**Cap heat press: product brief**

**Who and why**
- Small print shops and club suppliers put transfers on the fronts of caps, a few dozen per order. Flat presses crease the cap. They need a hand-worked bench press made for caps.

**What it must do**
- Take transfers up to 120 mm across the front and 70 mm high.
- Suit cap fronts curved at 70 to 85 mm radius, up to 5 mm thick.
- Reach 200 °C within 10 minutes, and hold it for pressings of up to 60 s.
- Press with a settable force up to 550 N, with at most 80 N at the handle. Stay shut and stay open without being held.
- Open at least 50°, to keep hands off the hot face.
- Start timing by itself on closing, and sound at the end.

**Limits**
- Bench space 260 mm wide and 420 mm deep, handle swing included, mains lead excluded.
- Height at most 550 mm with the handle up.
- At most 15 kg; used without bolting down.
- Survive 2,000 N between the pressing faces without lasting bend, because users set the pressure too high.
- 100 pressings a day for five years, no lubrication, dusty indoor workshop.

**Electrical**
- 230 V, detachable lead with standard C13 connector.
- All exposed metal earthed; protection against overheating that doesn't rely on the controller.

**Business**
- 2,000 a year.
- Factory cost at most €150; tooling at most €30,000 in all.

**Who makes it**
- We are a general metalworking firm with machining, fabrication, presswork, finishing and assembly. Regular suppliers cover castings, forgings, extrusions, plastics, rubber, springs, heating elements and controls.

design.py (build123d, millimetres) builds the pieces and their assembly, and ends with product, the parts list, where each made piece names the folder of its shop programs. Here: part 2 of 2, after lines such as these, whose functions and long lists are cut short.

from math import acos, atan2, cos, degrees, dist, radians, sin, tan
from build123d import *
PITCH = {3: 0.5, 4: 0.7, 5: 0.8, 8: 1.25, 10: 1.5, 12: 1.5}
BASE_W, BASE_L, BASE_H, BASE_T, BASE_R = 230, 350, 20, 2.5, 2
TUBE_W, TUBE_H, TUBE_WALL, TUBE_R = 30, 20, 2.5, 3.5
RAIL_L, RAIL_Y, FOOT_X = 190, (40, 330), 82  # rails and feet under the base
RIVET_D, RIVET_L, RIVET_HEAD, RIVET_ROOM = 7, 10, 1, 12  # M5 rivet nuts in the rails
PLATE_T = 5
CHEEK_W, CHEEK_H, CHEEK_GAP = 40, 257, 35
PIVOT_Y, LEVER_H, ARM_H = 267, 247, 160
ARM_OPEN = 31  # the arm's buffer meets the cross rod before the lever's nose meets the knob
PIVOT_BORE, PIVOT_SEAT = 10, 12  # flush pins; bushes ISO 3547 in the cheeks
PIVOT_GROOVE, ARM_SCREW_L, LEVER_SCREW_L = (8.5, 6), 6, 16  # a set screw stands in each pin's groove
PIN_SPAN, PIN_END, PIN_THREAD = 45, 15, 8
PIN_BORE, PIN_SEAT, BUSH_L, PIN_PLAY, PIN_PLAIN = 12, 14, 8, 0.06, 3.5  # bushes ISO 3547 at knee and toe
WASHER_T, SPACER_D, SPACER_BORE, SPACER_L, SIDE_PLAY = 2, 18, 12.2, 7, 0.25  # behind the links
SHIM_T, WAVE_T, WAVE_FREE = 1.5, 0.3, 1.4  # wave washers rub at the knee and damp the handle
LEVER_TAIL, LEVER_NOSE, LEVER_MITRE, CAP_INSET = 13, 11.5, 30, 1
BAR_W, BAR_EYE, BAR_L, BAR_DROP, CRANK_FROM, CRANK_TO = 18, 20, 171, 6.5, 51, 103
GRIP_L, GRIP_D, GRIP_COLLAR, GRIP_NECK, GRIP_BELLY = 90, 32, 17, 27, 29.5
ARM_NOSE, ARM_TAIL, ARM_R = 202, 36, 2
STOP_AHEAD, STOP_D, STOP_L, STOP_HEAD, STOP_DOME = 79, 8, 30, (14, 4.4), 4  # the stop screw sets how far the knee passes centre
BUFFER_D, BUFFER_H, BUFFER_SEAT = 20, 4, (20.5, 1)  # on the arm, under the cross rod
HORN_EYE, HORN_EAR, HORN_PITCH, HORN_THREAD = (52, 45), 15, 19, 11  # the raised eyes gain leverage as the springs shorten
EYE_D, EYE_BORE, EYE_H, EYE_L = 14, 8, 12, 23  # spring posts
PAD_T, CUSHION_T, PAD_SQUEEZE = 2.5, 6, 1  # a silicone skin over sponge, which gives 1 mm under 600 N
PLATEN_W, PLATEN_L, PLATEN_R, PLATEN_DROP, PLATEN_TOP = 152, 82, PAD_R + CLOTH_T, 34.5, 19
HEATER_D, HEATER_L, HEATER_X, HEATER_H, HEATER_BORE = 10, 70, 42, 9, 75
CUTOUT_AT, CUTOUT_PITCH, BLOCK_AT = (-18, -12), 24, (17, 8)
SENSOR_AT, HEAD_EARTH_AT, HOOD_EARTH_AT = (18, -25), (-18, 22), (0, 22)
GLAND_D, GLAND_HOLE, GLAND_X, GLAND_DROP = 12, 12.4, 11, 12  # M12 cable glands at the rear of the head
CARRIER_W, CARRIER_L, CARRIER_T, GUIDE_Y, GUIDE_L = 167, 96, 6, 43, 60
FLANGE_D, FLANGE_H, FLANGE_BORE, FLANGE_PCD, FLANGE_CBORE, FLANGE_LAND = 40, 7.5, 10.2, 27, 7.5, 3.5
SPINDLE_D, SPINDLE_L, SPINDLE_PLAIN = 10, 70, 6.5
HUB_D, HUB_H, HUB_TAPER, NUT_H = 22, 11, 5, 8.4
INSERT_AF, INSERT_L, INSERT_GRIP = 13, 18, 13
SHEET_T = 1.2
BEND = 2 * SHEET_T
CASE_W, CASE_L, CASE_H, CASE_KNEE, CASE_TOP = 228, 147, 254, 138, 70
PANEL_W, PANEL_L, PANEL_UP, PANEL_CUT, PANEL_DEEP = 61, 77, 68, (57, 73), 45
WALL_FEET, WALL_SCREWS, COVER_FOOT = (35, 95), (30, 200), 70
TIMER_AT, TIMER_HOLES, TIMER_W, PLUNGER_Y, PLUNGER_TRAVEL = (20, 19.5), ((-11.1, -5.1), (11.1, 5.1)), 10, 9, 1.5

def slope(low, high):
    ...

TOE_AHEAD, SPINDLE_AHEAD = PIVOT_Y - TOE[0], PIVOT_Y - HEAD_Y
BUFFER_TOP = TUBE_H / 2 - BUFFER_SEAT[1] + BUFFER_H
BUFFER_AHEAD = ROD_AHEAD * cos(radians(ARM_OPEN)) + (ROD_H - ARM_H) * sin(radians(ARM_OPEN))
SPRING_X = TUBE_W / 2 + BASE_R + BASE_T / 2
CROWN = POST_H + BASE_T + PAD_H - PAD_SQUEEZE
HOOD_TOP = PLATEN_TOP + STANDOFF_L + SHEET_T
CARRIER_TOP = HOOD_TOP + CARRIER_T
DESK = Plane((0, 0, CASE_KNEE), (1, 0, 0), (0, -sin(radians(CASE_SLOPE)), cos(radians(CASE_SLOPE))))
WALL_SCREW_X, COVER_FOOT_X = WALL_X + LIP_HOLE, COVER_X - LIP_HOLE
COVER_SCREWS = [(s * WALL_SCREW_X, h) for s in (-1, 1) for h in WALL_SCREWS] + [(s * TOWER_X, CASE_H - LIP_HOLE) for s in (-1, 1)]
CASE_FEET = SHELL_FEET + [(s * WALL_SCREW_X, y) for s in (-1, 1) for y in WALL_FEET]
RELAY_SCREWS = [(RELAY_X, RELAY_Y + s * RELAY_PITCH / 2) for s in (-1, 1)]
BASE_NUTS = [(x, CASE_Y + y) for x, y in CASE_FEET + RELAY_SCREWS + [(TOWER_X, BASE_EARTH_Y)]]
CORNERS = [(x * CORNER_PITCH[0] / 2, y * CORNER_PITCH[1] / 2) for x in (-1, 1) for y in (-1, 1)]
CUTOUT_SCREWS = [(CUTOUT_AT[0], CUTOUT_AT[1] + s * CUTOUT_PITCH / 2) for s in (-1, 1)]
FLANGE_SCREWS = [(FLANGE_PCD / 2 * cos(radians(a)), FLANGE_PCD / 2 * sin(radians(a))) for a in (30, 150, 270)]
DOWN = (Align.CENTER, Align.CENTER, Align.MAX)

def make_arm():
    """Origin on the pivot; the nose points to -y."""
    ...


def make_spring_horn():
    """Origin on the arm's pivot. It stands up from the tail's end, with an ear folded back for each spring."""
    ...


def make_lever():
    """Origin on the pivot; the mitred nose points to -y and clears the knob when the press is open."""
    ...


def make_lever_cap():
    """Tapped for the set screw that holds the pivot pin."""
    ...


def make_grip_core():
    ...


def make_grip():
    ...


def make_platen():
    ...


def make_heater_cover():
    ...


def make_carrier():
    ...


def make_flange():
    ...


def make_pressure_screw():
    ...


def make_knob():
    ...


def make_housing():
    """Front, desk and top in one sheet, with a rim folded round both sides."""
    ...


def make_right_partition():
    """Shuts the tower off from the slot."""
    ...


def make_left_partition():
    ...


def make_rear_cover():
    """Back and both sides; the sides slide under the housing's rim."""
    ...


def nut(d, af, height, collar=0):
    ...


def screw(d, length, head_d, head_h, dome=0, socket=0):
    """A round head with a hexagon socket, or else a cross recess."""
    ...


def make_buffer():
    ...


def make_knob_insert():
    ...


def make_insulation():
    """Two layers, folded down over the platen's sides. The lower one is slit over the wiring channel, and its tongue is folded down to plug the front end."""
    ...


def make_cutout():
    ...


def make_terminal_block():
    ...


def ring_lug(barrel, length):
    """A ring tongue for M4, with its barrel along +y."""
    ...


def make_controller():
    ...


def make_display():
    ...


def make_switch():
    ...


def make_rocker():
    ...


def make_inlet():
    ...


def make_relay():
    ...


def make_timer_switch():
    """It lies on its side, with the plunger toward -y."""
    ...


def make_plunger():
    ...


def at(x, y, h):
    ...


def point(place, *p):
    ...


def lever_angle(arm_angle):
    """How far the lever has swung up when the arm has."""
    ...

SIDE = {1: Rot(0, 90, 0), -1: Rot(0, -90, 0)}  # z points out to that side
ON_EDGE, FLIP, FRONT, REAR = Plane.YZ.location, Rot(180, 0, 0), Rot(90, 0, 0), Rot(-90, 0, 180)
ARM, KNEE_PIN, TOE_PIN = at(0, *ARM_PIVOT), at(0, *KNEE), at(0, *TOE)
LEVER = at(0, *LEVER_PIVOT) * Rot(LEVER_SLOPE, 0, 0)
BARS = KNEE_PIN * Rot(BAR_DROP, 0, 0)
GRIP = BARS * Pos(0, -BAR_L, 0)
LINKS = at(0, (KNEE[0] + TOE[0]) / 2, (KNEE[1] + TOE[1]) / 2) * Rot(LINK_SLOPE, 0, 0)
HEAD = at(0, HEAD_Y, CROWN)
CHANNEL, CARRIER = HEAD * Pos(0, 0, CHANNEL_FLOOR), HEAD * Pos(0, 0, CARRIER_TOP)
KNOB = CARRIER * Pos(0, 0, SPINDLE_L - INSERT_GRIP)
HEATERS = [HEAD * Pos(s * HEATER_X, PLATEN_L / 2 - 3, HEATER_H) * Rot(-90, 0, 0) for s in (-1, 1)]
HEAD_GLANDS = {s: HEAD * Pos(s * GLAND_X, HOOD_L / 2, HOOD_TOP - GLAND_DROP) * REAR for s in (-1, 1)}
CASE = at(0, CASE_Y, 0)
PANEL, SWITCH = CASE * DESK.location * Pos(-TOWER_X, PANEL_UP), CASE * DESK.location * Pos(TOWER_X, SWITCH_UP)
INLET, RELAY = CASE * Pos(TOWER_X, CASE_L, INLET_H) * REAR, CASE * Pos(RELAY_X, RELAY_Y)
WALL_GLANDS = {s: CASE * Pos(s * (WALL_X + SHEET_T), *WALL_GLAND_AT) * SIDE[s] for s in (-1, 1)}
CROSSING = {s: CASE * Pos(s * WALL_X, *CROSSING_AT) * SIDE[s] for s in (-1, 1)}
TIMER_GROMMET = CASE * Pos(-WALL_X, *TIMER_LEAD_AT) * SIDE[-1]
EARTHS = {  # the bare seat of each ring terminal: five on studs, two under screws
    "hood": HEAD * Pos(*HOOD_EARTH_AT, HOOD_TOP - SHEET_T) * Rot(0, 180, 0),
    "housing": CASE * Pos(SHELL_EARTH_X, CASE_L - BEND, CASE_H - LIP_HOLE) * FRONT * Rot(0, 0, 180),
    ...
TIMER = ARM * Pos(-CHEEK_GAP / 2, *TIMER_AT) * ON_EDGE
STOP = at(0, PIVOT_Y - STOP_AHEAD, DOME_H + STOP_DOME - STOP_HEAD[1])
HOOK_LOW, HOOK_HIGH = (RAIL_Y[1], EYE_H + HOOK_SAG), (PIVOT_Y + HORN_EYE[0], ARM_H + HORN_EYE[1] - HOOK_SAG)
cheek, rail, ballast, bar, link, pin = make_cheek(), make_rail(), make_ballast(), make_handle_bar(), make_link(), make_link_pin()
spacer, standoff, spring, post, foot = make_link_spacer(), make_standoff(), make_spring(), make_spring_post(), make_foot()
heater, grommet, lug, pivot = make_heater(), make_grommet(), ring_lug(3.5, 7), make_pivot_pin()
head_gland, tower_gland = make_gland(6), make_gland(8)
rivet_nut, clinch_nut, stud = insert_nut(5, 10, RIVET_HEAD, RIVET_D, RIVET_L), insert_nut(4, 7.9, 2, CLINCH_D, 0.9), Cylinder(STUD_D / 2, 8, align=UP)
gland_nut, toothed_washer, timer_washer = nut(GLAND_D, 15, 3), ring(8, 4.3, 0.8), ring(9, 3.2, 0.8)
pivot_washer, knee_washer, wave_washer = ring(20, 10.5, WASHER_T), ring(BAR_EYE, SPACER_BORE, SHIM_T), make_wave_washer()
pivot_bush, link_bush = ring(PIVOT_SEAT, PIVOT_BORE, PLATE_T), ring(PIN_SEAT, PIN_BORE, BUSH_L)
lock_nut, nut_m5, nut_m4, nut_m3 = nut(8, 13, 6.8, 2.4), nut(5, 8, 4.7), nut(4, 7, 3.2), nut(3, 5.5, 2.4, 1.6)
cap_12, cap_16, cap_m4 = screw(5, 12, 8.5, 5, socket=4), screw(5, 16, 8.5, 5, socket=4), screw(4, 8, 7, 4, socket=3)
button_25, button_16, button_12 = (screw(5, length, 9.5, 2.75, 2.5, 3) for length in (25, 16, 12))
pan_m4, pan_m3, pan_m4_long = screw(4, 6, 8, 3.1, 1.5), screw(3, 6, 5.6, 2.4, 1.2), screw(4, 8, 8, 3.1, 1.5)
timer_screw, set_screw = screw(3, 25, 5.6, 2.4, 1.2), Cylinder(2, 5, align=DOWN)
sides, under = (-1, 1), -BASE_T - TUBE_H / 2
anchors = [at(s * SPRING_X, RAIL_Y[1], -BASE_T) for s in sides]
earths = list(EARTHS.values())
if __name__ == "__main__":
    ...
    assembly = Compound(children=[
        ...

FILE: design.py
        *[place * SIDE[s] * Pos(0, 0, CHEEK_GAP / 2) * pivot_bush for place in (ARM, LEVER) for s in sides],  # Pivot bush
        *[place * SIDE[1] * pivot for place in (ARM, LEVER)],  # Pivot pin
        ARM * Pos(0, 0, PIVOT_GROOVE[0] / 2 + ARM_SCREW_L) * Cylinder(5 / 2, ARM_SCREW_L, align=DOWN),  # Arm set screw, thread lock-1
        LEVER * REAR * Pos(0, 0, PIVOT_GROOVE[0] / 2 + LEVER_SCREW_L) * Cylinder(5 / 2, LEVER_SCREW_L, align=DOWN),  # Lever set screw, thread lock-1
        *[place * SIDE[s] * Pos(0, 0, TUBE_W / 2 + SIDE_PLAY) * pivot_washer for place in (ARM, LEVER) for s in sides],  # Pivot washer
        ARM * make_arm(),  # Arm-1
        STOP * screw(STOP_D, STOP_L, *STOP_HEAD, STOP_DOME, 5),  # Stop screw-1
        ARM * Pos(0, -STOP_AHEAD, TUBE_H / 2) * nut(STOP_D, 13, 6.8),  # Stop nut-1
        ARM * Pos(0, -BUFFER_AHEAD, BUFFER_TOP - BUFFER_H) * FLIP * make_buffer(),  # Buffer-1
        ARM * make_spring_horn(),  # Spring horn-1
        *[ARM * Pos(s * HORN_PITCH / 2, ARM_TAIL + BASE_T, 0) * REAR * button_12 for s in sides],  # Horn screw, thread lock
        *[at(s * SPRING_X, RAIL_Y[1], EYE_H) * post for s in sides],  # Spring post
        *[place * Pos(0, 0, RIVET_HEAD) * nut_m5 for place in anchors],  # Post nut
        *[at(s * SPRING_X, *HOOK_LOW) * Rot(slope(HOOK_LOW, HOOK_HIGH) - 90, 0, 0) * spring for s in sides],  # Return spring
        LEVER * make_lever(),  # Lever-1
        LEVER * Pos(0, LEVER_TAIL, 0) * REAR * make_lever_cap(),  # Lever cap-1
        *[BARS * Plane((s * TUBE_W / 2, 0, 0), (0, -1, 0), (s, 0, 0)).location * bar for s in sides],  # Handle bar
        GRIP * SIDE[1] * make_grip_core(),  # Grip core-1
        GRIP * SIDE[1] * make_grip(),  # Grip-1
        *[GRIP * SIDE[s] * Pos(0, 0, GRIP_L / 2 + PLATE_T) * button_16 for s in sides],  # Grip screw, thread lock
        *[place * SIDE[1] * pin for place in (KNEE_PIN, TOE_PIN)],  # Link pin
        *[place * SIDE[s] * Pos(0, 0, x - BUSH_L) * link_bush for place, x in ((KNEE_PIN, TUBE_W / 2 + PLATE_T), (TOE_PIN, TUBE_W / 2)) for s in sides],  # Link bush
        *[KNEE_PIN * SIDE[s] * Pos(0, 0, TUBE_W / 2 + PLATE_T) * knee_washer for s in sides],  # Knee washer
        *[KNEE_PIN * SIDE[s] * Pos(0, 0, PIN_SPAN / 2 - WAVE_FREE) * wave_washer for s in sides],  # Wave washer
        *[TOE_PIN * SIDE[s] * Pos(0, 0, TUBE_W / 2 + SIDE_PLAY) * spacer for s in sides],  # Link spacer
        *[LINKS * Pos(x, 0, 0) * ON_EDGE * link for x in (-PIN_SPAN / 2 - PLATE_T, PIN_SPAN / 2)],  # Link
        *[place * SIDE[s] * Pos(0, 0, PIN_SPAN / 2 + PLATE_T) * lock_nut for place in (KNEE_PIN, TOE_PIN) for s in sides],  # Lock nut
        CARRIER * make_pressure_screw(),  # Pressure screw-1
        KNOB * Pos(0, 0, -NUT_H) * nut(SPINDLE_D, 16, NUT_H),  # Jam nut-1
        KNOB * make_knob(),  # Knob-1
        KNOB * make_knob_insert(),  # Knob insert-1
        CARRIER * make_flange(),  # Flange-1
        *[CARRIER * Pos(x, y, FLANGE_LAND) * cap_m4 for x, y in FLANGE_SCREWS],  # Flange screw, thread lock
        CARRIER * Pos(0, GUIDE_Y, GUIDE_L - CARRIER_T + 0.5) * screw(5, GUIDE_L, 9.5, 3.7, 2),  # Guide bolt-1
        CARRIER * Pos(0, GUIDE_Y, 0) * nut_m5,  # Guide nut-1
        HEAD * Pos(0, 0, HOOD_TOP) * make_carrier(),  # Carrier-1
        *[CARRIER * Pos(x, y) * button_25 for x, y in CORNERS],  # Carrier screw
        HEAD * Pos(0, 0, HOOD_TOP) * make_heater_cover(),  # Heater cover-1
        *[HEAD * Pos(x, y, PLATEN_TOP) * standoff for x, y in CORNERS],  # Standoff
        HEAD * Pos(0, 0, PLATEN_TOP) * make_insulation(),  # Insulation-1
        HEAD * make_platen(),  # Platen-1
        *[place * heater for place in HEATERS],  # Heater
        *[HEAD * Pos(s * HEATER_X, 0, HEATER_H + HEATER_D / 2 + 4.98) * set_screw for s in sides],  # Heater set screw
        CHANNEL * Pos(*CUTOUT_AT) * make_cutout(),  # Thermal cut-out-1
        *[CHANNEL * Pos(x, y, 0.8) * pan_m3 for x, y in CUTOUT_SCREWS],  # Cut-out screw
        CHANNEL * Pos(*BLOCK_AT) * make_terminal_block(),  # Terminal block-1
        CHANNEL * Pos(*BLOCK_AT, 5) * screw(3, 10, 5.6, 2.4, 1.2),  # Block screw-1
        CHANNEL * Pos(*SENSOR_AT) * Rot(0, 0, 45) * ring_lug(4, 10),  # Thermocouple-1
        CHANNEL * Pos(*SENSOR_AT, 0.8) * pan_m4,  # Sensor screw-1
        *[place * lug for place in earths[1:-1]],  # Earth terminal
        *[EARTHS[name] * lug for name in ("hood", "platen")],  # Head earth terminal
        *[place * Pos(0, 0, 0.8) * toothed_washer for place in earths],  # Earth washer
        *[place * Pos(0, 0, -SHEET_T) * stud for place in earths[:5]],  # Earth stud
        *[place * Pos(0, 0, 1.6) * nut_m4 for place in earths[:5]],  # Earth nut
        *[place * Pos(0, 0, 1.6) * pan_m4_long for place in earths[5:]],  # Earth screw
        *[place * head_gland for place in HEAD_GLANDS.values()],  # Head gland
        *[place * Pos(0, 0, -SHEET_T) * FLIP * gland_nut for place in HEAD_GLANDS.values()],  # Head gland nut
        *[place * tower_gland for place in WALL_GLANDS.values()],  # Tower gland
        *[place * Pos(0, 0, -SHEET_T) * FLIP * gland_nut for place in WALL_GLANDS.values()],  # Tower gland nut
        *[place * grommet for place in (TIMER_GROMMET, *CROSSING.values())],  # Grommet
        CASE * make_housing(),  # Housing-1
        CASE * make_left_partition(),  # Left partition-1
        CASE * make_right_partition(),  # Right partition-1
        CASE * make_rear_cover(),  # Rear cover-1

        *[CASE * Pos(x, y, SHEET_T) * pan_m4 for x, y in CASE_FEET],  # Housing screw
        *[CASE * Pos(x, CASE_L, h) * REAR * pan_m4 for x, h in COVER_SCREWS],  # Cover screw
        *[CASE * Pos(s * COVER_FOOT_X, COVER_FOOT, -BASE_T) * FLIP * pan_m4 for s in sides],  # Cover screw
        *[at(x, y, -BASE_T) * FLIP * clinch_nut for x, y in BASE_NUTS],  # Clinch nut
        *[CASE * Pos(x, CASE_L - BEND, h) * FRONT * clinch_nut for x, h in COVER_SCREWS],  # Clinch nut
        *[CASE * Pos(s * COVER_FOOT_X, COVER_FOOT, SHEET_T) * clinch_nut for s in sides],  # Clinch nut
        PANEL * make_controller(),  # Controller-1
        PANEL * make_display(),  # Display-1
        SWITCH * make_switch(),  # Mains switch-1
        SWITCH * make_rocker(),  # Rocker-1
        INLET * make_inlet(),  # Mains inlet-1
        RELAY * make_relay(),  # Relay-1
        *[CASE * Pos(x, y, 3) * pan_m4_long for x, y in RELAY_SCREWS],  # Relay screw
        TIMER * make_timer_switch(),  # Timer switch-1
        TIMER * make_plunger(),  # Timer plunger-1

        *[TIMER * Pos(y, h, -PLATE_T) * FLIP * timer_washer for y, h in TIMER_HOLES],  # Timer washer
        *[TIMER * Pos(y, h, -PLATE_T - 0.8) * FLIP * timer_screw for y, h in TIMER_HOLES],  # Timer screw
        *[TIMER * Pos(y, h, TIMER_W) * nut_m3 for y, h in TIMER_HOLES],  # Timer nut
    ])

    def copies(name, count, first=1):
        return [f"{name}-{k}" for k in range(first, first + count)]

    def made(folder, material, finish):
        return {"folder": folder, "material": material, "finish": finish}

    def unit(name, finish, material, grams):
        return {"bought": name, "finish": finish, "material": material, "grams": grams}

    def thread(male, d, start, end):
        return {"male": male, "d": d, "pitch": PITCH[d], "from": start, "to": end}

    def put(names, way=None, travel=40):
        return {"put": [names] if isinstance(names, str) else names, **({"from": list(way), "travel": travel} if way else {})}

    def pair(name, first=1, travel=40):
        """The left copy from the left, then the right one from the right."""
        return [put(f"{name}-{first + k}", (s, 0, 0), travel) for k, s in enumerate(sides)]

    def bond(k, way):
        """Ring terminal, toothed washer and nut onto an earth stud; the first stud is in the head."""
        terminal = f"Earth terminal-{k - 1}" if k > 1 else "Head earth terminal-1"
        return [put(name, way, 20) for name in (terminal, f"Earth washer-{k}", f"Earth nut-{k}")]

    def lead(colour, *stations, d=2.2, cover="silicone"):
        """A wire through (body, point) stations."""
        places = [Vector(p) for _, p in stations]
        ways = [(places[min(k + 1, len(places) - 1)] - places[max(k - 1, 0)]).normalized() for k in range(len(places))]
        return {"d": d, "finish": f"{colour} {cover}", "through": [[body, p, list(way)] for (body, p), way in zip(stations, ways)]}

    def fixed(place, *p):
        return "frame", point(place, *p)

    def on_head(place, *p):
        return "head", point(place, *p)

    def earth(name):
        return (on_head if name in ("hood", "platen") else fixed)(EARTHS[name], 0, 12.5, 1.8)

    def earth_wire(*stations):
        return lead("green and yellow", *stations)

    def hot_lead(colour, *stations, d=2.2):
        """Nickel wire in mica tape and glass braid, for 400 C."""
        return lead(colour, *stations, d=d, cover="glass braid")

    def through(grommet_place, u, v):
        """From the tower out into the slot."""
        return [fixed(grommet_place, u, v, 10), fixed(grommet_place, u, v, -6)]

    def to_head(s):
        """From gland to gland, in a wide arch under the arm that has the slack for the open press."""
        # A bight low in the slot leaves each lead 20 or more to spare when the press is open and the screw right up
        mains = [(1, 37, 56), (-18, 35, 67), (-23, 29, 89), (-6, 24, 118), (11, 2, 126)]  # 198 between the glands
        sensor = [(-6, 30, 51), (9, 22, 60), (7, 16, 80), (-15, 18, 98), (-19, 8, 119), (-12, -11, 126)]  # 187 between the glands
        return [*[fixed(WALL_GLANDS[s], 0, 0, z) for z in (28, 20, -6)], *[fixed(CASE, *p) for p in (mains if s > 0 else sensor)],
                on_head(HEAD, s * GLAND_X, 95, 23), *[on_head(HEAD_GLANDS[s], 0, 0, z) for z in (22, -6, -10)]]

    def across(u, v):
        """From the right tower to the left one, at the foot of the slot."""
        return [fixed(CASE, 60, 22, 36), *through(CROSSING[1], u, v), *through(CROSSING[-1], -u, v)[::-1]]

    def controller(terminal):
        return [fixed(PANEL, 6 * terminal - 21, -25, -PANEL_DEEP - z) for z in (20, 5)]

    def sensor_lead(terminal):
        """From the controller in one wide sweep round the left tower to its gland, and down the head's channel; no bend there is under R15."""
        sweep = [(-73, 98, 115), (-75, 96, 83), (-96, 77, 65), (-91, 47, 62), (-81, 36, 61)]
        channel = [(-GLAND_X, 22, 4), (-6, 4, 3), (SENSOR_AT[0] - 11, SENSOR_AT[1] + 11, 2)]
        return lead("yellow", *controller(terminal)[::-1], *[fixed(CASE, *p) for p in sweep], *to_head(-1), *[on_head(CHANNEL, *p) for p in channel], d=3, cover="glass braid")

    def relay(x, y):
        return [fixed(RELAY, 14 * x, 22 * y, z) for z in (45, 26)]

    def switch(x, y):
        return fixed(SWITCH, 5.5 * x, 6 * y, -26)

    steel, strong, sheet, profile = "mild steel S235", "structural steel S355", "steel DC01", "aluminium 6063-T6"
    black, red, zinc = "#2e2f32 paint", "#c4161c paint", "zinc steel"
    up, down, front, back, left, right = (0, 0, 1), (0, 0, -1), (0, -1, 0), (0, 1, 0), (-1, 0, 0), (1, 0, 0)
    lever_open, turn = round(lever_angle(ARM_OPEN), 2), 360 / PITCH[SPINDLE_D]
    screw_down = CROWN + CARRIER_TOP + SPINDLE_L - INSERT_GRIP - NUT_H - ARM_H - TUBE_H / 2
    screw_up = ARM_H - TUBE_H / 2 - CROWN - CARRIER_TOP - FLANGE_H
    controller_name = "digital temperature controller and timer 230 V 3 W, K input, SSR output, buzzer"
    switch_name, timer_name = "two-pole rocker switch 250 V 16 A", "microswitch 28 x 16, 5 V signal"
    head_parts = ["Platen-1", *copies("Heater", 2), *copies("Heater set screw", 2), "Thermal cut-out-1", *copies("Cut-out screw", 2),
                  "Terminal block-1", "Block screw-1", "Thermocouple-1", "Sensor screw-1", *copies("Head earth terminal", 2), "Earth washer-7", "Earth screw-2",
                  *copies("Standoff", 4), "Insulation-1", "Heater cover-1", "Earth stud-1", "Earth washer-1", "Earth nut-1",
                  *copies("Head gland", 2), *copies("Head gland nut", 2), "Carrier-1", *copies("Carrier screw", 4),
                  "Flange-1", *copies("Flange screw, thread lock", 3), "Guide nut-1", "Guide bolt-1"]
    clinched = {"Base-1": copies("Clinch nut", 9), "Heater cover-1": ["Earth stud-1"],
                "Housing-1": [*copies("Clinch nut", 2, 14), "Earth stud-2"], "Left partition-1": [*copies("Clinch nut", 2, 10), "Earth stud-3"],
                "Right partition-1": [*copies("Clinch nut", 2, 12), "Earth stud-4"], "Rear cover-1": [*copies("Clinch nut", 2, 16), "Earth stud-5"]}
    bushed = {"Cheek-1": ["Pivot bush-1", "Pivot bush-3"], "Cheek-2": ["Pivot bush-2", "Pivot bush-4"],
              "Handle bar-1": ["Link bush-1"], "Handle bar-2": ["Link bush-2"], "Arm-1": copies("Link bush", 2, 3)}
    gland_thread = [thread(False, GLAND_D, (0, 0, 0), (0, 0, 3))]

    product = {
        "name": "Cap heat press",
        "yearly": 2000,
        "pieces": {
            "Base": made("base", steel, black),
            "Spine": made("spine", strong, black),
            "Rail": made("rail", steel, black),
            "Ballast": made("ballast", steel, black),
            "Cheek": made("cheek", strong, black),
            "Cross rod": made("cross_rod", steel, black),
            "Post": made("post", steel, black),
            "Post plate": made("post_plate", steel, black),
            "Form": made("form", profile, "aluminium"),
            "Pad": made("pad", "silicone", "#2b2e34 rubber"),  # 30 Shore A
            "Arm": {**made("arm", steel, black), "threads": [
                thread(False, SPINDLE_D, (0, -SPINDLE_AHEAD, TUBE_H / 2), (0, -SPINDLE_AHEAD, -TUBE_H / 2)),
                thread(False, STOP_D, (0, -STOP_AHEAD, TUBE_H / 2), (0, -STOP_AHEAD, -TUBE_H / 2)),
                thread(False, 5, (0, 0, TUBE_H / 2), (0, 0, PIVOT_BORE / 2)),
                *[thread(False, 5, (s * HORN_PITCH / 2, ARM_TAIL, 0), (s * HORN_PITCH / 2, ARM_TAIL - HORN_THREAD, 0)) for s in sides]]},
            "Spring horn": made("spring_horn", steel, black),
            "Lever": made("lever", strong, black),
            "Lever cap": {**made("lever_cap", steel, black), "threads": [thread(False, 5, (0, 0, PLATE_T), (0, 0, 0))]},
            "Handle bar": made("handle_bar", strong, black),
            "Link": made("link", strong, black),
            "Link pin": {**made("link_pin", "alloy steel 42CrMo4", zinc), "threads": [  # quenched and tempered bar
                thread(True, PIN_THREAD, (0, 0, s * (PIN_SPAN / 2 + PIN_END)), (0, 0, s * (PIN_SPAN / 2 + PIN_PLAIN))) for s in sides]},
            "Pivot pin": made("pivot_pin", "alloy steel 42CrMo4", "blackened steel"),  # quenched and tempered bar
            "Link spacer": made("link_spacer", "acetal (POM)", "black plastic"),
            "Grip core": made("grip_core", "free-cutting steel 11SMnPb30", zinc),
            "Grip": made("grip", "foam", "#1c1c1c foam"),  # NBR foam
            "Return spring": made("return_spring", "spring steel", "blackened steel"),
            "Pressure screw": {**made("pressure_screw", "steel C45", zinc), "threads": [thread(True, SPINDLE_D, (0, 0, SPINDLE_L), (0, 0, SPINDLE_PLAIN))]},
            "Knob": made("knob", "bakelite", "black plastic"),
            "Flange": made("flange", "free-cutting steel 11SMnPb30", zinc),
            "Carrier": {**made("carrier", strong, black), "threads": [thread(False, 5, (0, GUIDE_Y, CARRIER_T), (0, GUIDE_Y, 0))]},  # one corner screw's seat is masked from the coat
            "Heater cover": made("heater_cover", sheet, black),
            "Standoff": made("standoff", "stainless steel 303", "stainless steel"),
            "Platen": made("platen", profile, "aluminium"),
            "Housing": made("housing", sheet, red),
            "Rear cover": made("rear_cover", sheet, red),
            "Left partition": made("left_partition", sheet, black),
            "Right partition": made("right_partition", sheet, black),
            "Cushion": unit(f"closed-cell silicone sponge sheet {CUSHION_T} mm, 230 C, 25% at 80 kPa, die cut", "#8a3b2a foam", "silicone sponge", 18),
            "Foot": unit("rubber foot 24 x 10 with steel washer, for M5", "black rubber", "rubber", 5),
            "Foot screw": {"bought": "ISO4762 M5x16"},
            "Rivet nut": {**unit("flat head rivet nut M5, grip 0.5 to 3", zinc, "steel", 2), "threads": [thread(False, 5, (0, 0, -3), (0, 0, -RIVET_L))]},
            "Form screw": {"bought": "ISO4762 M5x12"},
            "Pivot washer": {"bought": "NYLON M10", "finish": "black plastic"},
            "Pivot bush": unit(f"PTFE-lined wrapped steel bush {PIVOT_BORE} x {PIVOT_SEAT} x {PLATE_T}, ISO 3547", "blackened steel", "steel", 1.3),
            "Link bush": unit(f"PTFE-lined wrapped steel bush {PIN_BORE} x {PIN_SEAT} x {BUSH_L}, ISO 3547", "blackened steel", "steel", 2.4),
            "Arm set screw, thread lock": {"bought": f"ISO4026 M5x{ARM_SCREW_L}"},
            "Lever set screw, thread lock": {"bought": f"ISO4026 M5x{LEVER_SCREW_L}"},
            "Knee washer": unit(f"nylon shim washer {SPACER_BORE} x {BAR_EYE} x {SHIM_T}", "black plastic", "PA6", 0.3),
            "Wave washer": {**unit(f"wave spring washer {SPACER_BORE} x {BAR_EYE} x {WAVE_T}, 270 N/mm", "blackened steel", "spring steel", 0.5), "flexible": True},  # squeezed by 0.4
            "Buffer": {"bought": f"FOOT {BUFFER_D}x{BUFFER_H}"},
            "Horn screw, thread lock": {"bought": "ISO7380 M5x12", "finish": "blackened steel"},
            "Stop screw": {"bought": f"ISO7380 M{STOP_D}x{STOP_L}", "finish": "blackened steel"},
            "Stop nut": {"bought": f"ISO4032 M{STOP_D}"},
            "Spring post": {**unit(f"spring anchor eye screw M5 x {EYE_L}", "blackened steel", "steel C45", 5), "threads": [thread(True, 5, (0, 0, -EYE_L), (0, 0, -EYE_D / 2))]},
            "Post nut": {"bought": "ISO4032 M5"},
            "Grip screw, thread lock": {"bought": "ISO7380 M5x16", "finish": "stainless steel"},
            "Lock nut": {"bought": "ISO7040 M8"},
            "Jam nut": {"bought": "ISO4032 M10"},
            "Knob insert": {**unit("blind hexagon moulding insert M10", "brass", "brass", 11), "threads": [thread(False, SPINDLE_D, (0, 0, 0), (0, 0, INSERT_L - 4))]},
            "Flange screw, thread lock": {"bought": "ISO4762 M4x8", "finish": "stainless steel"},
            "Guide bolt": {"bought": f"ISO7045 M5x{GUIDE_L}"},
            "Guide nut": {"bought": "ISO4032 M5"},
            "Carrier screw": {"bought": "ISO7380 M5x25", "finish": "stainless steel"},
            "Insulation": unit("needled glass felt insulation 2 x 4 mm, 550 C, die cut", "white felt", "glass felt", 25),
            "Heater": unit("cartridge heater 10 x 70, 230 V 250 W", "stainless steel", "stainless steel", 28),
            "Heater set screw": {"bought": "ISO4026 M4x5"},
            "Thermal cut-out": unit("ceramic thermal cut-out 260 C, 250 V 10 A", "white ceramic", "ceramic", 6),
            "Cut-out screw": {"bought": "ISO7045 M3x6"},
            "Terminal block": unit("ceramic terminal block, two ways, 250 V 10 A", "white ceramic", "ceramic", 9),
            "Block screw": {"bought": "ISO7045 M3x10"},
            "Thermocouple": unit("type K thermocouple sensor with M4 ring lug", "stainless steel", "stainless steel", 1.2),
            "Sensor screw": {"bought": "ISO7045 M4x6"},
            "Earth terminal": unit("earth ring terminal M4", "tin", "copper", 1),
            "Head earth terminal": unit("high-temperature nickel earth ring terminal M4, 650 C", "nickel", "nickel", 1),
            "Earth screw": {"bought": "ISO7045 M4x8", "finish": "stainless steel"},
            "Earth stud": {"bought": "STUD M4x8"},
            "Earth washer": unit("stainless toothed lock washer for M4", "stainless steel", "stainless steel", 0.2),
            "Earth nut": {"bought": "ISO4032 M4"},
            "Head gland": {**unit("brass cable gland M12 x 1.5 with silicone seal, 180 C", "nickel", "brass", 12), "threads": [thread(True, GLAND_D, (0, 0, 0), (0, 0, -6))]},
            "Head gland nut": {**unit("brass lock nut M12 x 1.5", "nickel", "brass", 2), "threads": gland_thread},
            "Tower gland": {"bought": f"GLAND M{GLAND_D}"},
            "Tower gland nut": {**unit("nylon lock nut M12 x 1.5", "black plastic", "PA6", 0.5), "threads": gland_thread},
            "Grommet": unit("silicone cable grommet for a 14 mm hole", "black rubber", "silicone", 1),
            "Housing screw": {"bought": "ISO7045 M4x6"},
            "Cover screw": {"bought": "ISO7045 M4x6"},
            "Clinch nut": {"bought": "CLINCH M4"},
            "Controller": unit(controller_name, "#17181c plastic", "PC V0", 140),
            "Display": unit(controller_name, "#23272a plastic", "PC V0", 8),
            "Mains switch": unit(switch_name, "black plastic", "PA6 V0", 10),
            "Rocker": unit(switch_name, "#e8261a plastic", "PC V0", 2),
            "Mains inlet": unit("IEC C14 mains inlet with fuse 250 V 4 A", "black plastic", "PA6 V0", 15),
            "Relay": unit("solid-state relay 250 V 10 A, input 3 to 32 V", "black plastic", "PBT-GF30 V0", 95),
            "Relay screw": {"bought": "ISO7045 M4x8"},
            "Timer switch": unit(timer_name, "black plastic", "PBT-GF30 V0", 6),
            "Timer plunger": unit(timer_name, "red plastic", "PBT-GF30 V0", 0.2),
            "Timer screw": {"bought": "ISO7045 M3x25"},
            "Timer washer": unit("wide washer 3.2 x 9 x 0.8", zinc, "steel", 0.3),
            "Timer nut": {"bought": "ISO10511 M3"},
        },
        "bodies": {
            "frame": ["Base-1"],
            "lever": ["Lever-1", "Lever cap-1", *copies("Handle bar", 2), "Grip core-1", "Grip-1", *copies("Grip screw, thread lock", 2),
                      "Pivot pin-2", "Lever set screw, thread lock-1", *copies("Link bush", 2)],
            "links": [*copies("Link", 2), *copies("Link pin", 2), *copies("Lock nut", 4), *copies("Knee washer", 2), *copies("Wave washer", 2), *copies("Link spacer", 2)],
            "arm": ["Arm-1", "Stop screw-1", "Stop nut-1", "Buffer-1", "Spring horn-1", *copies("Horn screw, thread lock", 2),
                    "Pivot pin-1", "Arm set screw, thread lock-1", *copies("Link bush", 2, 3)],
            "spindle": ["Pressure screw-1", "Jam nut-1", "Knob-1", "Knob insert-1"],
            "head": head_parts,
            "rocker": ["Rocker-1"],
            "plunger": ["Timer plunger-1"],
        },
        "joins": [
            # MIG welds, stitched along the deck
            *[[name, "Base-1", "weld"] for name in ("Spine-1", *copies("Rail", 2), *copies("Cheek", 2), "Post-1")],
            *[["Spine-1", name, "weld"] for name in copies("Rail", 2)],
            *[[name, seat, "weld"] for name in copies("Ballast", 2) for seat in ("Base-1", "Rail-1")],
            *[["Cross rod-1", name, "weld"] for name in copies("Cheek", 2)],
            ["Post plate-1", "Post-1", "weld"],
            *[["Lever-1", name, "weld"] for name in ("Lever cap-1", *copies("Handle bar", 2))],
            *[[name, seat, "press"] for seat, names in bushed.items() for name in names],  # H7 seats; the bushes come 0.03 to 0.07 larger
            *[[name, panel, "press"] for panel, names in clinched.items() for name in names],  # self-clinching
            *[[f"Rivet nut-{k + 1}", "Rail-1" if k < 2 else "Rail-2", "crimp"] for k in range(6)],  # the bulge behind the wall is left off
            ["Cushion-1", "Form-1", "glue"], ["Pad-1", "Form-1", "glue"],  # silicone adhesive
            ["Grip-1", "Grip core-1", "glue"],  # contact adhesive
            ["Buffer-1", "Arm-1", "glue"],  # self-adhesive
            ["Knob-1", "Knob insert-1", "overmould"],
            ["Controller-1", "Housing-1", "snap"], ["Mains switch-1", "Housing-1", "snap"], ["Mains inlet-1", "Rear cover-1", "snap"],
        ],
        "joints": [
            {"name": "lever", "type": "hinge", "on": "frame", "moves": "lever", "at": point(LEVER), "axis": left, "range": [0, lever_open]},
            {"name": "knee", "type": "hinge", "on": "lever", "moves": "links", "at": point(KNEE_PIN), "axis": left},
            {"name": "toe", "type": "hinge", "on": "links", "moves": "arm", "at": point(TOE_PIN), "axis": left},
            {"name": "pressure", "type": "screw", "on": "arm", "moves": "spindle", "at": point(CARRIER), "axis": up, "pitch": PITCH[SPINDLE_D],
             "range": [round(-screw_down * turn), round(screw_up * turn)], "after": {"lever": lever_open}},
            {"name": "swivel", "type": "hinge", "on": "spindle", "moves": "head", "at": point(CARRIER), "axis": up},
            {"name": "power", "type": "hinge", "on": "frame", "moves": "rocker", "at": point(SWITCH), "axis": left, "range": [0, 20]},
            {"name": "timer", "type": "slide", "on": "frame", "moves": "plunger", "at": point(TIMER, PLUNGER_Y, -8, TIMER_W / 2), "axis": down, "range": [-0.4, PLUNGER_TRAVEL]},  # drawn pressed in
        ],
        "loops": [{"between": ["frame", "arm"], "at": point(ARM), "axis": left},
                  {"between": ["arm", "head"], "type": "slot", "at": point(ARM, 0, GUIDE_Y - SPINDLE_AHEAD, 0), "axis": back, "along": up}],  # the guide bolt slides in a round hole
        "followers": [{"joint": "timer", "between": ["Timer plunger-1", "Arm-1"], "toward": 1}],
        "stops": [
            {"joint": "lever", "at": 0, "between": ["Lever-1", "Stop screw-1"]},
            {"joint": "lever", "at": lever_open, "between": ["Buffer-1", "Cross rod-1"]},
            {"joint": "pressure", "at": round(-screw_down * turn), "between": ["Jam nut-1", "Arm-1"]},
            {"joint": "pressure", "at": round(screw_up * turn), "between": ["Flange-1", "Arm-1"]},
        ],
        "springs": [{"copy": f"Return spring-{k + 1}", "from": ["frame", point(at(s * SPRING_X, *HOOK_LOW))], "to": ["arm", point(at(s * SPRING_X, *HOOK_HIGH))]}
                    for k, s in enumerate(sides)],
        "cables": [
            # Inlet and its fuse to the two-pole switch; the slack that lets the rear cover be laid aside is left off
            lead("brown", fixed(INLET, -8, 0, -28), fixed(CASE, 84, 98, 130), switch(1, -1)),
            lead("blue", fixed(INLET, 8, 0, -28), fixed(CASE, 66, 98, 130), switch(-1, -1)),
            # Earth is looped through the crimps, so it stays whole when a panel comes off
            earth_wire(fixed(INLET, 0, 0, -28), fixed(CASE, 75, 70, 60), fixed(CASE, 54, 36, 16), earth("base")),
            hot_lead("green and yellow", earth("base"), fixed(CASE, 60, 22, 20), fixed(CASE, 76, 28, 45), *to_head(1), on_head(CHANNEL, -6, 38, 4), earth("platen")),
            hot_lead("green and yellow", earth("platen"), on_head(CHANNEL, -9, 39, 5), on_head(CHANNEL, 0, 38, 9), earth("hood")),
            earth_wire(fixed(INLET, 0, 0, -28), fixed(CASE, 75, 112, 90), fixed(CASE, 75, 128, 145), earth("cover")),
            earth_wire(earth("cover"), fixed(CASE, 66, 134, 185), earth("housing")),
            earth_wire(earth("housing"), fixed(CASE, 50, 120, 190), fixed(CASE, 44, 96, 135), earth("right")),
            earth_wire(earth("right"), fixed(CASE, 46, 60, 60), *across(0, 0), fixed(CASE, -56, 48, 40), fixed(CASE, -44, 85, 110), earth("left")),
            # Live through relay and cut-out to both heaters, neutral back to the switch
            lead("brown", switch(1, 1), fixed(CASE, 90, 95, 150), *relay(1, 1)),

            hot_lead("brown", *relay(-1, 1)[::-1], fixed(CASE, 78, 45, 60), *to_head(1), on_head(CHANNEL, 0, 10, 8), on_head(CHANNEL, CUTOUT_AT[0] + 4.5, CUTOUT_AT[1], 8.8)),
            hot_lead("blue", switch(-1, 1), fixed(CASE, 78, 45, 85), *to_head(1), on_head(CHANNEL, BLOCK_AT[0] + 5, BLOCK_AT[1] + 8, 5)),
            lead("black", *to_head(1)[2:-2], d=11),  # bend guard over the three cores; the 6 mm glass sleeve round them, which the glands clamp, is left off
            hot_lead("white", on_head(CHANNEL, CUTOUT_AT[0] - 4.5, CUTOUT_AT[1], 8.8), on_head(CHANNEL, -4, -6, 9.5), on_head(CHANNEL, BLOCK_AT[0] - 5, BLOCK_AT[1] - 8, 5)),
            *[hot_lead("white", on_head(place, 2 * pole, 0, 4), on_head(HEAD, s * 27, 45, 16 + pole), on_head(CHANNEL, 10 + 8 * s, 32, 5 + 2 * pole),
                       on_head(CHANNEL, BLOCK_AT[0] + 5 * pole, BLOCK_AT[1] + 8, 5), d=1.8) for place, s in zip(HEATERS, sides) for pole in sides],
            # Controller: supply, relay drive, thermocouple and timer switch, all insulated for mains
            lead("brown", switch(1, 1), *across(2, 2), *controller(0)),
            lead("blue", switch(-1, 1), *across(2, -2), *controller(1)),
            *[lead(colour, *relay(s, -1)[::-1], *across(-2, 2 * s), *controller(2 + k), d=1.6) for k, (s, colour) in enumerate(((1, "red"), (-1, "black")))],
            lead("black", *across(0, 0)[1:], d=11),  # sleeve over the wires that cross the slot
            sensor_lead(4), sensor_lead(5),
            # The timer's leads are soldered to the side of its lugs, behind the cross rod and above the open arm
            *[lead("black", *controller(6 + k)[::-1], *through(TIMER_GROMMET, 2, s), fixed(TIMER, 4, 44 + s, 4), fixed(TIMER, -15, 22, 17 - 2 * s), fixed(TIMER, -18, 3.5 * s + 3, 15 - s), fixed(TIMER, -18, 3.5 * s, 7), d=1.6)
              for k, s in enumerate(sides)],
        ],
        "order": [  # clinch parts go in and weldments are reamed before the powder coat; wires go in with their parts
            {"group": "frame", "steps": [
                put("Base-1"), put(clinched["Base-1"], down), put("Spine-1", down), put(copies("Rail", 2), down), put(copies("Ballast", 2), down), put("Cheek-1", up), put("Cheek-2", up),
                put("Cross rod-1", front), put("Post-1", up), put("Post plate-1", up)]},
            put("@frame"), put(bushed["Cheek-1"], right, 10), put(bushed["Cheek-2"], left, 10),
            put(copies("Rivet nut", 4), down), put(copies("Rivet nut", 2, 5), up), put(copies("Foot", 4), down), put(copies("Foot screw", 4), down),
            put("Form-1", up), put(copies("Form screw", 2), down, 20), put("Cushion-1", up), put("Pad-1", up),
            put(copies("Post nut", 2), up), put(copies("Spring post", 2), up),
            put("Earth terminal-5", up), put("Earth washer-6", up), put("Earth screw-1", up),
            put(["Timer switch-1", "Timer plunger-1"], back, 60), put(copies("Timer washer", 2), left), put(copies("Timer screw", 2), left), put(copies("Timer nut", 2), right, 10),

            {"group": "housing", "steps": [put("Housing-1"), put(copies("Clinch nut", 2, 14), front, 20), put("Earth stud-2", back), *bond(2, front)]},
            put("@housing", up, 300),
            {"group": "knob", "steps": [put("Knob insert-1"), put("Knob-1", up)]},
            {"group": "hood", "steps": [
                put("Heater cover-1"), put("Earth stud-1", up), *bond(1, down), put(copies("Head gland", 2), back), put(copies("Head gland nut", 2), front, 10)]},
            {"group": "arm", "steps": [put("Arm-1"), *pair("Link bush", 3), put("Buffer-1", up), put("Stop nut-1", up), put("Stop screw-1", up)]},
            {"group": "carrier", "steps": [  # a key through the carrier holds the screw while the knob is seated and its nut drawn tight
                put("Carrier-1"), put("Pressure screw-1", up), put("Flange-1", up, 80), put(copies("Flange screw, thread lock", 3), up), put("Guide nut-1", up),
                put("@arm", up, 70), put("Guide bolt-1", up, 70), put("Jam nut-1", up), put("@knob", up)]},
            {"group": "head", "steps": [
                put("Platen-1"), put(copies("Heater", 2), back, 80), put(copies("Heater set screw", 2), up),
                put(["Thermal cut-out-1", "Terminal block-1", "Thermocouple-1", "Head earth terminal-2"], up), put("Earth washer-7", up),
                put([*copies("Cut-out screw", 2), "Block screw-1", "Sensor screw-1", "Earth screw-2"], up),
                put("Insulation-1", up, 60), put(copies("Standoff", 4), up), {"put": ["@hood"], "path": [[0, 0, 1], [0, 5, 0], [0, 0, 70]]}, put("@carrier", up), put(copies("Carrier screw", 4), up)]},
            put("@head", front, 340),
            put(copies("Pivot washer", 2), front), put("Pivot pin-1", left, 60), put("Arm set screw, thread lock-1", up, 15),
            put("Spring horn-1", back), put(copies("Horn screw, thread lock", 2), back),
            {"group": "lever", "steps": [put("Lever-1"), put("Lever cap-1", back), *pair("Handle bar")]},
            {"group": "grip", "steps": [put("Grip core-1"), put("Grip-1", left, 100)]},
            put("@lever", up, 80), *pair("Link bush", travel=15), put(copies("Pivot washer", 2, 3), up), put("Pivot pin-2", left, 60),
            put("Lever set screw, thread lock-1", (LEVER * REAR).z_axis.direction, 20),
            put(copies("Housing screw", 2), up, 15),  # only now, so that the housing can be slid back from the lever's pin
            put("@grip", front), *pair("Grip screw, thread lock"),
            put(copies("Link pin", 2), left, 80), *pair("Knee washer"), *pair("Wave washer"), *pair("Link spacer"), *pair("Link"), *pair("Lock nut"), *pair("Lock nut", 3),
            put(copies("Return spring", 2), back),
            {"group": "left wall", "steps": [put("Left partition-1"), put(copies("Clinch nut", 2, 10), front, 10), put("Earth stud-3", right), *bond(3, left)]},
            {"group": "right wall", "steps": [put("Right partition-1"), put(copies("Clinch nut", 2, 12), front, 10), put("Earth stud-4", left), *bond(4, right)]},
            put("@left wall", back, 160), put("@right wall", back, 160),
            {"put": copies("Housing screw", 2, 3), "path": [[0, 0, 15], [-80, 0, 0]]}, {"put": copies("Housing screw", 2, 5), "path": [[0, 0, 15], [80, 0, 0]]},
            *pair("Tower gland", travel=20), put("Tower gland nut-1", right, 10), put("Tower gland nut-2", left, 10),
            put(copies("Grommet", 2), left, 10), put("Grommet-3", right, 10),
            put(["Controller-1", "Display-1"], DESK.z_dir, 60), put(["Mains switch-1", "Rocker-1"], DESK.z_dir),
            put("Relay-1", right, 80), put(copies("Relay screw", 2), up, 30),
            {"group": "cover", "steps": [
                put("Rear cover-1"), put(copies("Clinch nut", 2, 16), up, 10), put("Earth stud-5", back), *bond(5, front), put("Mains inlet-1", back)]},
            put("@cover", back, 160), put(copies("Cover screw", 6), back), put(copies("Cover screw", 2, 7), down),
        ],
        "show": [
            {"move": {"power": 20}, "seconds": 0.4},
            {"move": {"lever": lever_open}, "seconds": 1.5},
            {"move": {"pressure": 540}, "seconds": 1},
            {"move": {"pressure": 0}, "seconds": 1},
            {"move": {"lever": 0}, "seconds": 1.5},
            {"move": {"power": 0}, "seconds": 0.6},
        ],
        "tolerances": {"together": [["Lever", "Handle bar"]]},  # the knee bore is reamed through the welded lever
        "spec": {
            "volts": 230, "watts": 500, "hot": {"Heater-1": 250, "Heater-2": 250, "Platen-1": 225},
            "loads": [{"on": "Form-1", "newtons": 2450, "way": down}, {"on": "Platen-1", "newtons": 2450, "way": up}, {"joint": "lever", "newtons": 100}],
        },
    }
